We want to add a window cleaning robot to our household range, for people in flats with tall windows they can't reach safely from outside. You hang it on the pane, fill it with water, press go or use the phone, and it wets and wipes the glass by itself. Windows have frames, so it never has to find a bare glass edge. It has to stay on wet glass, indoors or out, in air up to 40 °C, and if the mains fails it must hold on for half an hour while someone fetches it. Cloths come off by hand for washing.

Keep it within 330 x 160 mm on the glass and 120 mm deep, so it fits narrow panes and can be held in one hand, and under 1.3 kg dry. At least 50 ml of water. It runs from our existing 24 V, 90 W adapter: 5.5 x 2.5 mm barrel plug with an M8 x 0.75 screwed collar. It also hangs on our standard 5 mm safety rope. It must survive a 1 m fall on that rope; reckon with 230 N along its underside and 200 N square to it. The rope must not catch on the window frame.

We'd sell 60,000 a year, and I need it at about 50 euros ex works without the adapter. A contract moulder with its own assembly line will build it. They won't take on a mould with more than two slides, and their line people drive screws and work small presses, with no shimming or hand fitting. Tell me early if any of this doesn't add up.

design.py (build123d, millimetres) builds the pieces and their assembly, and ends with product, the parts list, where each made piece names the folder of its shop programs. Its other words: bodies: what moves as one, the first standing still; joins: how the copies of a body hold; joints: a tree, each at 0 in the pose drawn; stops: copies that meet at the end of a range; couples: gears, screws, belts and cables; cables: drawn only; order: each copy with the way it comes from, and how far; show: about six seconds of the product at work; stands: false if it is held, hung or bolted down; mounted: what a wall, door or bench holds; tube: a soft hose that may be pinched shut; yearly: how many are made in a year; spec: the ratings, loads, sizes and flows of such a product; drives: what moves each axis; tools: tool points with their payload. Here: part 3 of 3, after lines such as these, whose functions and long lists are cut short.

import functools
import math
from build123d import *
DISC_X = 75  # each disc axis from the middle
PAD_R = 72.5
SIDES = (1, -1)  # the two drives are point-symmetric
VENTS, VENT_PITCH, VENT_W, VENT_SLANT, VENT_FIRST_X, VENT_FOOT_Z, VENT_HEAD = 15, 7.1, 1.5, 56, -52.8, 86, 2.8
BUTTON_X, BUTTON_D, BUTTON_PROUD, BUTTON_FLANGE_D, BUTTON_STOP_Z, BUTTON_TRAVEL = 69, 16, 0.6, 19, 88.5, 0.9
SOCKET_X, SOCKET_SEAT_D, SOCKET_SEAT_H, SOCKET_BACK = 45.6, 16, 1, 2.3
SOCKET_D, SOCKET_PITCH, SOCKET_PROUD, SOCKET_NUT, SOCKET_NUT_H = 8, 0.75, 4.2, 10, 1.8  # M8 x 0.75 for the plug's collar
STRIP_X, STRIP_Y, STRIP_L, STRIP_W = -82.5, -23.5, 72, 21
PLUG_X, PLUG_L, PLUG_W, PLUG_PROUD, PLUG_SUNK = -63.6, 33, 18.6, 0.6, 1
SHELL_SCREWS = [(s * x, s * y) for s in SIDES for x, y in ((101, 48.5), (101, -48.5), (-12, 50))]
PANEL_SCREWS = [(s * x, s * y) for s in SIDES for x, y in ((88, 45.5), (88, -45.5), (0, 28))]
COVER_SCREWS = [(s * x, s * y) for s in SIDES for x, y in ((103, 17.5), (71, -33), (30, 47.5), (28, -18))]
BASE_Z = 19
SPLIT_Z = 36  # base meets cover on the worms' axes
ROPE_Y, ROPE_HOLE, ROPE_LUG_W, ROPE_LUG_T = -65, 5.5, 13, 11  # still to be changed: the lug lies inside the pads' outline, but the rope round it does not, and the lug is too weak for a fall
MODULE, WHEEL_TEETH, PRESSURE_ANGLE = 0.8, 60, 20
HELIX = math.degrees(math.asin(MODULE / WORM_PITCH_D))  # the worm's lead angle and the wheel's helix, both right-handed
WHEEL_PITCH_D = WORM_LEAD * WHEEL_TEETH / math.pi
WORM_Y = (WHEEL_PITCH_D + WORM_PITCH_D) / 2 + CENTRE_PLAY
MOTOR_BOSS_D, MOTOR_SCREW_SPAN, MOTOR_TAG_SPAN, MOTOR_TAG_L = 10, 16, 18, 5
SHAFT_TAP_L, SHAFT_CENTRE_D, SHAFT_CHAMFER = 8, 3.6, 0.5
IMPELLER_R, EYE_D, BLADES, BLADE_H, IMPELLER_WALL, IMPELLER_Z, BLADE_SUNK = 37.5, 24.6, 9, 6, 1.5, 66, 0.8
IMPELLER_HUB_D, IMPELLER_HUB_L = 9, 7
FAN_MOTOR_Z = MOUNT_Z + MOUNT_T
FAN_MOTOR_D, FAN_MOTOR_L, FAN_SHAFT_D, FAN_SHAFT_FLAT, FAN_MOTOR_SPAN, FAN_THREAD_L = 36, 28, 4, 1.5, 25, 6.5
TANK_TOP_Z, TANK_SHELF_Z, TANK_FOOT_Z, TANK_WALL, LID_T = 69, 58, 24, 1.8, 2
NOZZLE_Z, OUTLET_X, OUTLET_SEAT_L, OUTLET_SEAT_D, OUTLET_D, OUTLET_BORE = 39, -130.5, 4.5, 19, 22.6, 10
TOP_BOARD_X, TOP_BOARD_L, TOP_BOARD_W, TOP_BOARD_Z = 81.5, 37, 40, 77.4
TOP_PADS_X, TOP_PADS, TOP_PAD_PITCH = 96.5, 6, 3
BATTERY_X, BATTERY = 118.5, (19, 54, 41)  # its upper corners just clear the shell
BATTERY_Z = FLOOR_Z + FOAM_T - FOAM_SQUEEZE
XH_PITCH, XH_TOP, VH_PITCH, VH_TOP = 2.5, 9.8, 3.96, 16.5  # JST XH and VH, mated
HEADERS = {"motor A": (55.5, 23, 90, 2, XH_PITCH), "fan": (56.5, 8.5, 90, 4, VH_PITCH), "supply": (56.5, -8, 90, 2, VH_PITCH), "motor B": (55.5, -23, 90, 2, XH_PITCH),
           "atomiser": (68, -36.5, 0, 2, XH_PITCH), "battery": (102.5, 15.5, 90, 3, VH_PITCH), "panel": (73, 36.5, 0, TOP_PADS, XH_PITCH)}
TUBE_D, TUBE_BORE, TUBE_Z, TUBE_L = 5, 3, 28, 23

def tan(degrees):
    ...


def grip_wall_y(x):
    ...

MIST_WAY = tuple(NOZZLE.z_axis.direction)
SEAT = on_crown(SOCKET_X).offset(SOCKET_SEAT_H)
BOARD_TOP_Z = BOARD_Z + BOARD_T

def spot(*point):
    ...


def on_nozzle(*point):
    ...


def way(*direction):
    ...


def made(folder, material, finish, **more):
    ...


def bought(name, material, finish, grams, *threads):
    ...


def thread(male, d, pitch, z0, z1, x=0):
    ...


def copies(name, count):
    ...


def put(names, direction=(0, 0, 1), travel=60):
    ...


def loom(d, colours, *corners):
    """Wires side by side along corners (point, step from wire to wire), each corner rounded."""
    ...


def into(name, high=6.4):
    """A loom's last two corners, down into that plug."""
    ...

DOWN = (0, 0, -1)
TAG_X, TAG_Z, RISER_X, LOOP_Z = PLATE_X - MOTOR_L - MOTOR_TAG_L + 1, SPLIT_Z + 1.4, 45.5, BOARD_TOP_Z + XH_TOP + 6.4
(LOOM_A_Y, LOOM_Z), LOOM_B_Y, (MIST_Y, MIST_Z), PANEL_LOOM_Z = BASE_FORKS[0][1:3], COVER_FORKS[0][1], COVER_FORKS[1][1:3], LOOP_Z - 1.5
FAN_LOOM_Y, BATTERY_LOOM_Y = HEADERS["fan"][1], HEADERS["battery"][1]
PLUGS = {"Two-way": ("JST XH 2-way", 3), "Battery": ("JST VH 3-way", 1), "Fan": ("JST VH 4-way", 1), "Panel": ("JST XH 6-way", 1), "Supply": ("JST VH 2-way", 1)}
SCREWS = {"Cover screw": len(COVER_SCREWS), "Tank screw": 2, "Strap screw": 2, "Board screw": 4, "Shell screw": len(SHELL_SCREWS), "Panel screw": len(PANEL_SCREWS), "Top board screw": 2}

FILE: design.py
LENSES = {"Red lens": "#e01818", "Blue-green lens": "#18c8c0", "Amber lens": "#f0a810", "White lens": "#f4f4f4"}
BLACK, TEAL, SMOKE = "#2e2e2e plastic", "#3a8787 fabric", "#2a3e42 plastic"
DRIVE_MOTOR = "brushed DC motor 395, 24 V, 6400 rpm, 0.11 N m at stall, closed can with PTC cut-out, shaft 4 stepped to a knurled 3, front ball bearing for 100 N of thrust"
FAN_MOTOR = "brushless DC motor 3628 with built-in speed-regulating driver, 12 to 24 V 36 W, 18500 rpm, supplied as a balanced fan unit with mount and impeller"
SWITCH = "tactile switch KSC9, 6.2 x 6.2 x 7.7, soft actuator, 1.2 mm travel, 3.5 N"
POWER_SOCKET = "DC barrel socket 5.5 x 2.5 with M8 x 0.75 sleeve and nut, 24 V 5 A"
SUCTION_BAR = 0.028
FAN_SEAT_Z = IMPELLER_Z - IMPELLER_HUB_L - FAN_MOTOR_Z


def pad(n):
    return [f"{name}-{n}" for name in ("Cloth face", "Cloth backing", "Cloth hem", "Cloth ring", "Disc", "Disc hub", "Disc screw", "Disc shaft", "Worm wheel")] + [f"Bearing inner-{2 * n - k}" for k in (1, 0)]


def bearing(n):
    return [f"Bearing inner-{n}", f"Bearing outer-{n}"]


def drive_steps(n, s):
    return [
        {"group": f"spindle {n}", "steps": [{"put": [f"Disc shaft-{n}"]}, put(f"Worm wheel-{n}"), put(bearing(2 * n)), put(bearing(2 * n - 1), DOWN)]},
        {"group": f"motor {n}", "steps": [{"put": [f"Drive motor-{n}", f"Drive motor shaft-{n}"]}, put(f"Motor plate-{n}", (s, 0, 0)), put([f"Motor screw-{2 * n - k}" for k in (1, 0)], (s, 0, 0)),
                                          put(f"Worm-{n}", (s, 0, 0)), put(f"Worm bush-{n}", (s, 0, 0))]},
        put(f"@motor {n}"),
        {**put(f"@spindle {n}"), "lead": round(math.pi * WHEEL_PITCH_D / tan(HELIX)), "at": spot(s * DISC_X, 0, SPLIT_Z)},  # the wheel turns along its helix as it slides into mesh
    ]


def pad_steps(n):
    return [
        {"group": f"disc {n}", "steps": [{"put": [f"Disc hub-{n}"]}, put(f"Disc-{n}")]},
        put(f"Disc seal-{n}", DOWN), put(f"@disc {n}", DOWN), put(f"Disc screw-{n}", DOWN),
        {"group": f"mop {n}", "steps": [{"put": [f"Cloth ring-{n}"]}, put(f"Cloth backing-{n}", DOWN), put(f"Cloth face-{n}", DOWN), put(f"Cloth hem-{n}")]},
        put(f"@mop {n}", DOWN),
    ]


product = {
    "name": "Twin-disc window cleaning robot with sprayer",
    "yearly": 60000,
    "pieces": {
        "Shell": made("shell", "ABS", BLACK),
        "Top panel": made("top_panel", "ABS", "#3a3a3a plastic"),
        "Rim band": made("rim_band", "ABS", "white plastic"),
        "Base": made("base", "PC-ABS", BLACK),
        "Cover": made("cover", "PC-ABS", "grey plastic"),
        "Duct gasket": made("duct_gasket", "foam", "black foam"),
        "Cloth face": made("cloth_face", "fabric", TEAL),
        "Cloth backing": made("cloth_backing", "foam", "black foam"),
        "Cloth hem": made("cloth_hem", "fabric", TEAL),
        "Cloth ring": made("cloth_ring", "PP", "light grey plastic"),
        "Disc": made("disc", "ABS", BLACK),
        "Disc hub": made("disc_hub", "sintered stainless steel", "stainless steel"),
        "Disc seal": made("disc_seal", "rubber EPDM", "black rubber"),
        "Disc shaft": made("disc_shaft", "stainless steel 303", "stainless steel", threads=[thread(False, 3, 0.5, 0, SHAFT_TAP_L)]),
        "Worm wheel": made("worm_wheel", "acetal (POM)", "white plastic"),
        "Worm": made("worm", "brass C360", "brass"),
        "Motor plate": made("motor_plate", "galvanised steel DX51D", "zinc steel"),
        "Hood": made("hood", "ABS", "grey plastic"),
        # These three come with the fan motor, as one balanced unit
        "Fan mount": bought("mount of the fan unit", "PA6-GF30", "black plastic", 23.9),
        "Impeller": bought("impeller of the fan unit", "PA6-GF30", "#d8d2c0 plastic", 12.5),
        "Impeller shroud": bought("impeller shroud of the fan unit", "PA6-GF30", "#d8d2c0 plastic", 9),
        "Tank": made("tank", "ABS", SMOKE),
        "Tank lid": made("tank_lid", "ABS", SMOKE),
        "Filler plug": made("filler_plug", "silicone", "#d4d4d4 rubber"),
        "Atomiser holder": made("atomiser_holder", "silicone", "white rubber"),
        "Sprayer guard": made("sprayer_guard", "ABS", BLACK),
        "Button": made("button", "ABS", "white plastic"),
        **{name: made("lens", "PC", f"{colour} plastic") for name, colour in LENSES.items()},
        "Battery foam": made("battery_foam", "foam", "black foam"),
        "Battery strap": made("battery_strap", "galvanised steel DX51D", "zinc steel"),
        "Main board": made("main_board", "FR4", "green plastic"),
        "Top board": made("top_board", "FR4", "green plastic"),
        "Drive motor": bought(DRIVE_MOTOR, "steel", "zinc steel", 97, *[thread(False, 2.5, 0.45, 0, -4, s * MOTOR_SCREW_SPAN / 2) for s in SIDES]),
        "Drive motor shaft": bought(DRIVE_MOTOR, "steel", "steel", 7.9),
        "Worm bush": bought("flanged sintered bush 3 x 6 x 4, flange 9 x 1.5", "sintered bronze SINT-A50, oil-soaked", "bronze", 0.9),
        # The bearings are the sealed kind, 688-2RS
        "Bearing inner": {"bought": "BEARING 688"},
        "Bearing outer": {"bought": "BEARING 688"},
        "Fan motor": bought(FAN_MOTOR, "steel", "zinc steel", 80, *[thread(False, 3, 0.5, 0, 5, s * FAN_MOTOR_SPAN / 2) for s in SIDES]),
        "Fan motor shaft": bought(FAN_MOTOR, "steel", "steel", 7.5, thread(True, FAN_SHAFT_D, 0.7, FAN_SEAT_Z, FAN_SEAT_Z - FAN_THREAD_L)),
        "Atomiser": bought("piezo mesh atomiser 16 mm, 110 kHz, 2 W", "stainless steel and piezo ceramic", "stainless steel", 1),
        "Battery": bought("lithium-ion pack 4S 14.8 V 1.0 Ah, 5 C cells, with 5 A protection and balancing board and thermistor", "lithium-ion cells in shrink film", "blue plastic", 102),
        "Pressure sensor": bought("gauge pressure sensor XGZP6859D, -5 to 0 kPa, 3.3 V", "PPS", "black plastic", 0.5),
        "Sensor tube": {**bought("silicone tube 3 x 5", "silicone", "white rubber", 0.4), "tube": TUBE_D},
        "Switch body": bought(SWITCH, "pa6", "black plastic", 0.25),
        "Switch plunger": bought(SWITCH, "silicone", "grey rubber", 0.05),
        "Power socket": bought(POWER_SOCKET, "brass, nickel-plated", "nickel", 5, thread(True, SOCKET_D, SOCKET_PITCH, -SOCKET_SEAT_H - SOCKET_BACK, SOCKET_PROUD)),
        "Socket nut": bought("panel nut M8 x 0.75, 10 across flats", "brass, nickel-plated", "nickel", 0.6, thread(False, SOCKET_D, SOCKET_PITCH, 0, SOCKET_NUT_H)),
        **{f"{name} {part}": bought(f"{series} connector {part}", "pa66", "white plastic", 0.4) for name, (series, _) in PLUGS.items() for part in ("header", "plug")},
        **{name: {"bought": "TAPPING 2.9x9.5"} for name in SCREWS},
        "Fan screw": {"bought": "TAPPING 2.9x25"},
        "Guard screw": {"bought": "TAPPING 2.2x6.5"},
        # These three carry a pre-applied locking patch
        "Motor screw": {"bought": "ISO7045 M2.5x5"},
        "Disc screw": {"bought": "ISO7045 M3x8", "material": "stainless steel A2", "finish": "stainless steel"},
        "Fan motor screw": {"bought": "ISO10642 M3x6"},
        "Impeller nut": {"bought": "ISO10511 M4"},
    },
    # Pad A is the one that stands on the glass while the body swings about it
    "bodies": {
        "pad A": pad(1),
        "body": [
            *[f"{name}-1" for name in ("Base", "Cover", "Duct gasket", "Hood", "Fan mount", "Fan motor", "Tank", "Tank lid", "Filler plug", "Atomiser holder", "Atomiser", "Sprayer guard", "Battery", "Battery strap",
                                       "Main board", "Pressure sensor", "Sensor tube", "Rim band", "Shell", "Top panel", "Top board", "Switch body", "Power socket", "Socket nut", *LENSES)],
            *[c for name in ("Disc seal", "Drive motor", "Motor plate", "Worm bush", "Fan motor screw", "Guard screw", "Battery foam") for c in copies(name, 2)],
            *[c for name in ("Bearing outer", "Motor screw", "Fan screw") for c in copies(name, 4)],
            *[c for name, count in SCREWS.items() for c in copies(name, count)],
            *[c for name, (_, count) in PLUGS.items() for part in ("header", "plug") for c in copies(f"{name} {part}", count)],
        ],
        "pad B": pad(2),
        "worm A": ["Drive motor shaft-1", "Worm-1"],
        "worm B": ["Drive motor shaft-2", "Worm-2"],
        "fan": ["Fan motor shaft-1", "Impeller-1", "Impeller shroud-1", "Impeller nut-1"],
        "button": ["Button-1", "Switch plunger-1"],
    },
    "joins": [
        *[join for n in (1, 2) for join in (
            [f"Cloth face-{n}", f"Cloth hem-{n}", "sew"], [f"Cloth backing-{n}", f"Cloth face-{n}", "glue"], [f"Cloth ring-{n}", f"Disc-{n}", "snap"], [f"Disc-{n}", f"Disc hub-{n}", "overmould"],
            [f"Worm wheel-{n}", f"Disc shaft-{n}", "press"], [f"Worm-{n}", f"Drive motor shaft-{n}", "press"],
            [f"Bearing inner-{2 * n}", f"Disc shaft-{n}", "press"], [f"Bearing inner-{2 * n - 1}", f"Disc shaft-{n}", "press"],
            [f"Bearing outer-{2 * n}", "Cover-1", "press"], [f"Bearing outer-{2 * n - 1}", "Base-1", "press"], [f"Disc seal-{n}", "Base-1", "glue"])],
        ["Cover-1", "Base-1", "press"], ["Duct gasket-1", "Cover-1", "glue"], ["Battery foam-1", "Base-1", "glue"], ["Battery foam-2", "Battery strap-1", "glue"],
        # The welds are ultrasonic
        ["Impeller shroud-1", "Impeller-1", "weld"], ["Tank lid-1", "Tank-1", "weld"], ["Filler plug-1", "Tank lid-1", "snap"],
        ["Sensor tube-1", "Base-1", "press"], ["Sensor tube-1", "Pressure sensor-1", "press"],
        ["Pressure sensor-1", "Main board-1", "solder"], ["Switch body-1", "Top board-1", "solder"], ["Button-1", "Switch plunger-1", "press"],
        *[join for name, (_, count) in PLUGS.items() for k in range(1, count + 1) for join in ([f"{name} header-{k}", "Main board-1", "solder"], [f"{name} plug-{k}", f"{name} header-{k}", "press"])],
    ],
    "joints": [
        {"name": "disc A", "type": "hinge", "on": "pad A", "moves": "body", "at": spot(DISC_X, 0, SPLIT_Z), "axis": way(0, 0, -1)},
        {"name": "disc B", "type": "hinge", "on": "body", "moves": "pad B", "at": spot(-DISC_X, 0, SPLIT_Z), "axis": way(0, 0, 1)},
        {"name": "worm A", "type": "hinge", "on": "body", "moves": "worm A", "at": spot(DISC_X, WORM_Y, SPLIT_Z), "axis": way(1, 0, 0)},
        {"name": "worm B", "type": "hinge", "on": "body", "moves": "worm B", "at": spot(-DISC_X, -WORM_Y, SPLIT_Z), "axis": way(-1, 0, 0)},
        {"name": "fan", "type": "hinge", "on": "body", "moves": "fan", "at": spot(0, 0, FAN_MOTOR_Z), "axis": way(0, 0, -1)},
        {"name": "button", "type": "slide", "on": "body", "moves": "button", "at": spot(BUTTON_X, 0, BUTTON_STOP_Z), "axis": way(0, 0, -1), "range": [0, BUTTON_TRAVEL]},
    ],
    "stops": [{"joint": "button", "at": 0, "between": ["Button-1", "Top panel-1"]}, {"joint": "button", "at": BUTTON_TRAVEL, "between": ["Switch plunger-1", "Switch body-1"]}],
    "couples": [{"follows": f"worm {side}", "drive": f"disc {side}", "ratio": WHEEL_TEETH, "between": [f"Worm-{n}", f"Worm wheel-{n}"]} for n, side in ((1, "A"), (2, "B"))],
    # Discs: 0.03 N m at 0.85 A, and 0.063 N m at the driver's limit, times 60, times 0.55 for the greased worm. Wiping asks 0.9 N m and lifting the body 0.9, the seal 0.07 more
    # A motor loses 5.6 W, and stands 40 K over the air that the fan drives past it; its PC-ABS seat bears 100 C
    # Fan: the impeller asks 0.012 N m (30 W drawn) at 2,800 Pa with the 4.5 l/s that leak past sound pads and its own eye, and the motor's rating at 6 l/s
    "drives": [
        *[{"joint": f"disc {side}", "by": [f"Drive motor-{n}", f"Drive motor shaft-{n}"], "rated": 1, "peak": 2, "speed": 420} for n, side in ((1, "A"), (2, "B"))],
        {"joint": "fan", "by": ["Fan motor-1", "Fan motor shaft-1"], "rated": 0.015, "peak": 0.03, "speed": 111000},
    ],
    # The payload is the water, which lies in the tank over pad B
    "tools": [{"on": "Cloth face-2", "at": spot(-DISC_X, 0, 0), "payload_kg": 0.06}],

    # Rails
    #   +24V: adapter, 24 V 3.75 A, by the socket, the supply loom, J1 and a 5 A fuse; fan 1.5 A, disc motors 2 x 0.85 A, atomiser and logic 0.15 A: 3.35 A, 80 W
    #   VBUS: +24V by a 5 A diode, or the 14.8 V battery by a 5 A fuse, a 12 A switch that the controller holds on and a 5 A diode; feeds the fan and the 3.3 V converter, so the fan outlives the mains
    #     The fan's full 36 W are 3.2 A from a flat battery. Without mains the controller slows it to 15,300 rpm and 1,900 Pa, which press the pads on with 40 N against 12 N of weight:
    #     it then draws 17.5 W, 1.2 A, and the 14.8 Wh last 50 minutes; with the leakiest pads 21 W and 42 minutes
    #   +3V3: step-down converter, 0.4 A; controller with radio, inertial and pressure sensors, buzzer, lamps
    # Loads and inputs
    #   Drive motors A and B: a DRV8871 each, limited to 1.8 A, by the two-wire looms to J3 and J4; a shunt each senses the window's frame
    #     By the shunts the controller trims their duty to 2.1 A from the rail together, which is also what both take when stalled at the limit (2 x 25 W)
    #   Fan: its own driver, by the four-wire loom to J5 (supply, return, speed, tacho)
    #   Atomiser: MOSFET and coil on +24V behind a resettable fuse, by the thin two-wire loom to J6; it is fed by gravity, and runs only while the tank lies above it, upright or on the way to the right
    #   Battery: charger with pre-charge, cut-off and thermistor input, 16.7 V 0.3 A and off while the discs turn, by the three-wire loom to J2 (plus, thermistor, minus)
    #   Button and four lamps: top board, by the six-wire loom to J7; the button stops both disc drivers and leaves the fan running
    # The looms from socket and top board lie in loops, so that they can be plugged in with the shell lifted
    "cables": [
        *loom(1.2, ("black", "red"), ((TAG_X, WORM_Y, TAG_Z), (0, MOTOR_TAG_SPAN, 0)), ((TAG_X, WORM_Y, LOOM_Z), (0, MOTOR_TAG_SPAN, -1.4)), ((TAG_X, LOOM_A_Y, LOOM_Z), (0, 0, -1.4)),
              ((28, LOOM_A_Y, LOOM_Z), (0, 0, -1.4)), ((42, LOOM_A_Y, LOOM_Z), (1.6, 1, -1.4)), ((RISER_X, HEADERS["motor A"][1], LOOP_Z), (0, XH_PITCH, 0)), *into("motor A")),
        *loom(1.2, ("red", "black"), ((-TAG_X, -WORM_Y, TAG_Z), (0, MOTOR_TAG_SPAN, 0)), ((-TAG_X, -WORM_Y, LOOM_Z), (0, MOTOR_TAG_SPAN, 1.4)), ((20, LOOM_B_Y, LOOM_Z), (0, 0, 1.4)),
              ((RISER_X, LOOM_B_Y, LOOM_Z), (-1.4, 0, 1.4)), ((RISER_X, LOOM_B_Y, LOOP_Z), (-1.4, XH_PITCH, 0)), *into("motor B")),
        *loom(1.4, ("red", "black", "blue", "yellow"), ((8, FAN_LOOM_Y, FAN_MOTOR_Z + FAN_MOTOR_L), (0, 1.6, 0)), ((8, FAN_LOOM_Y, 102.8), (0, 1.6, 0)), ((23, FAN_LOOM_Y, 102.8), (0, 1.6, 0)), ((23, FAN_LOOM_Y, 84), (0, 1.6, 0)),
              ((RISER_X - 2, FAN_LOOM_Y, 80.5), (0, 1.6, 0)), *into("fan")),
        *loom(1.6, ("red", "black"), (SEAT.from_local_coords((0, 0, -14)), (0, VH_PITCH, 0)), ((38, 0, 76), (-2, 3, 0)), ((38, -27, 76), (-2, 2, 0)), ((9, -27, 78.5), (0, 2, 0)), ((9, -25, 90.5), (0, 2, 0)),
              ((47, -25, 90.5), (-2, 2, 0)), ((44.5, HEADERS["supply"][1], 81), (-2, VH_PITCH, 0)), *into("supply")),
        *loom(1.6, ("red", "white", "black"), ((113, BATTERY_LOOM_Y, BATTERY_Z + BATTERY[2]), (0, VH_PITCH, 0)), ((113, BATTERY_LOOM_Y, BOARD_TOP_Z + VH_TOP + 5.3), (0, VH_PITCH, 0)), *into("battery", 5.3)),
        *loom(1, ("black", "green", "white", "yellow", "blue", "red"), ((TOP_PADS_X, 0, TOP_BOARD_Z), (0, TOP_PAD_PITCH, 0)), ((TOP_PADS_X, 0, PANEL_LOOM_Z), (0, TOP_PAD_PITCH, 0)),
              ((85, 0, PANEL_LOOM_Z), (-1.2, 2.2, 0)), ((85, -27, PANEL_LOOM_Z), (-1.2, 1.2, 0)), ((68, -27, PANEL_LOOM_Z), (1.2, 1.2, 0)), ((68, 10, PANEL_LOOM_Z), (1.2, 0, 0)),
              ((HEADERS["panel"][0], 26, PANEL_LOOM_Z), (XH_PITCH, 0, 0)), *into("panel", 4.9)),
        *loom(1, ("black", "red"), (on_nozzle(0, 5.5, -0.65), (0, 1.2, 0)), (on_nozzle(0, 15.5, -0.65), (0, 1.2, 1.2)), ((-130.5, -21, MIST_Z + 2), (0, 0, 1.2)), ((-102, MIST_Y, MIST_Z), (0, 0, 1.2)),
              ((RISER_X, MIST_Y, MIST_Z), (-1.2, 0, 1.2)), ((RISER_X, MIST_Y, LOOP_Z - 1), (-1.2, -1.2, 1.2)), ((60, MIST_Y, LOOP_Z - 1), (1, -1.6, 0)), *into("atomiser", 5.4)),
    ],
    "order": [
        {"put": ["Base-1"]},
        *drive_steps(1, 1), *drive_steps(2, -1),  # both meshes are greased before the cover goes on
        {"group": "cover", "steps": [{"put": ["Cover-1"]}, put("Duct gasket-1", DOWN)]},
        put("@cover"), put(copies("Cover screw", len(COVER_SCREWS))),
        put("Hood-1"),
        # The motor's maker builds the next two groups, and the line gets the fan as one unit
        {"group": "impeller", "steps": [{"put": ["Impeller-1"]}, put("Impeller shroud-1", DOWN)]},
        # With its nut tight, the rotor is balanced there on its own motor to ISO 21940-11 G6.3, by dimples milled into the shroud, and is blown clean
        {"group": "fan", "steps": [{"put": ["Fan mount-1"]}, put(["Fan motor-1", "Fan motor shaft-1"]), put(copies("Fan motor screw", 2), DOWN), put("@impeller", DOWN), put("Impeller nut-1", DOWN)]},
        put("@fan"), put(copies("Fan screw", 4)),
        {"group": "tank", "steps": [{"put": ["Tank-1"]}, put("Tank lid-1"), *[put(name, MIST_WAY) for name in ("Atomiser holder-1", "Atomiser-1", "Sprayer guard-1")], put(copies("Guard screw", 2), (-1, 0, 0))]},
        put("Rim band-1", travel=100),
        put("@tank", travel=90), put(copies("Tank screw", 2)),
        put("Battery foam-1"), put("Battery-1"),
        {"group": "strap", "steps": [{"put": ["Battery strap-1"]}, put("Battery foam-2", DOWN)]},
        put("@strap"), put(copies("Strap screw", 2)),
        put("Sensor tube-1"),
        {"group": "main board", "steps": [{"put": ["Main board-1"]}, put([c for name, (_, count) in PLUGS.items() for c in copies(f"{name} header", count)]), put("Pressure sensor-1", DOWN)]},
        put("@main board"), put(copies("Board screw", 4)),
        # The supply and panel plugs hang on the top's looms and go in as it is lowered
        put([c for name, (_, count) in PLUGS.items() for c in copies(f"{name} plug", count)]),
        {"group": "top board", "steps": [{"put": ["Top board-1"]}, put(["Switch body-1", "Switch plunger-1"])]},
        {"group": "panel", "steps": [{"put": ["Top panel-1"]}, put("Power socket-1", tuple(-SEAT.z_dir)), put("Socket nut-1", tuple(SEAT.z_dir)), *[put(f"{name}-1", DOWN) for name in LENSES], put("Button-1", DOWN),
                                     put("@top board", DOWN), put(copies("Top board screw", 2), DOWN)]},
        {"group": "top", "steps": [{"put": ["Shell-1"]}, put("@panel"), put(copies("Panel screw", len(PANEL_SCREWS)), DOWN, 90)]},
        put("@top", travel=100), put(copies("Shell screw", len(SHELL_SCREWS)), DOWN),
        *pad_steps(1), *pad_steps(2),
        put("Filler plug-1"),
    ],
    "show": [
        {"move": {"button": BUTTON_TRAVEL}, "seconds": 0.3},
        {"move": {"button": 0, "fan": 720}, "light": True, "seconds": 0.7},
        *[{"move": {"disc A": swing, "disc B": spin, "fan": 720 + 1440 * k}, "seconds": 1.3} for k, (swing, spin) in enumerate(((28, 400), (-28, -140), (28, 400), (0, 0)), 1)],
    ],
    "stands": False,
    "mounted": ["Cloth face-1"],  # held by suction and friction under both pads
    "spec": {
        "size": [2 * PAD_R, None, 2 * (DISC_X + PAD_R)],
        "grams": 1050,
        "volts": 24,
        "watts": 90,
        "run_hours": 0.5,
        "loads": [{"in": "Base-1", "bar": SUCTION_BAR}, {"joint": "disc B", "newton_metres": 2},
                  *[{"on": "Base-1", "newtons": newtons, "way": way(*direction), "at": spot(0, ROPE_Y - ROPE_HOLE / 2, BASE_Z - ROPE_LUG_T / 2)} for newtons, direction in ((230, (0, -1, 0)), (200, (0, 0, -1)))]],
        "flows": [
            *[{"of": "air", "bar": SUCTION_BAR, "in": spot(s * (DISC_X - 28), 16, 5), "out": spot(0, s * grip_wall_y(0), VENT_FOOT_Z - (VENT_FIRST_X + 6 * VENT_PITCH) * tan(VENT_SLANT)), "bore": 1.2} for s in SIDES],
            # The water goes on through the atomiser's mesh, whose holes are not drawn
            {"of": "water", "bar": 0.01, "in": spot(PLUG_X, STRIP_Y, TANK_TOP_Z), "out": spot(*on_nozzle(0, 0, -OUTLET_SEAT_L)), "bore": 6},
        ],
    },
}
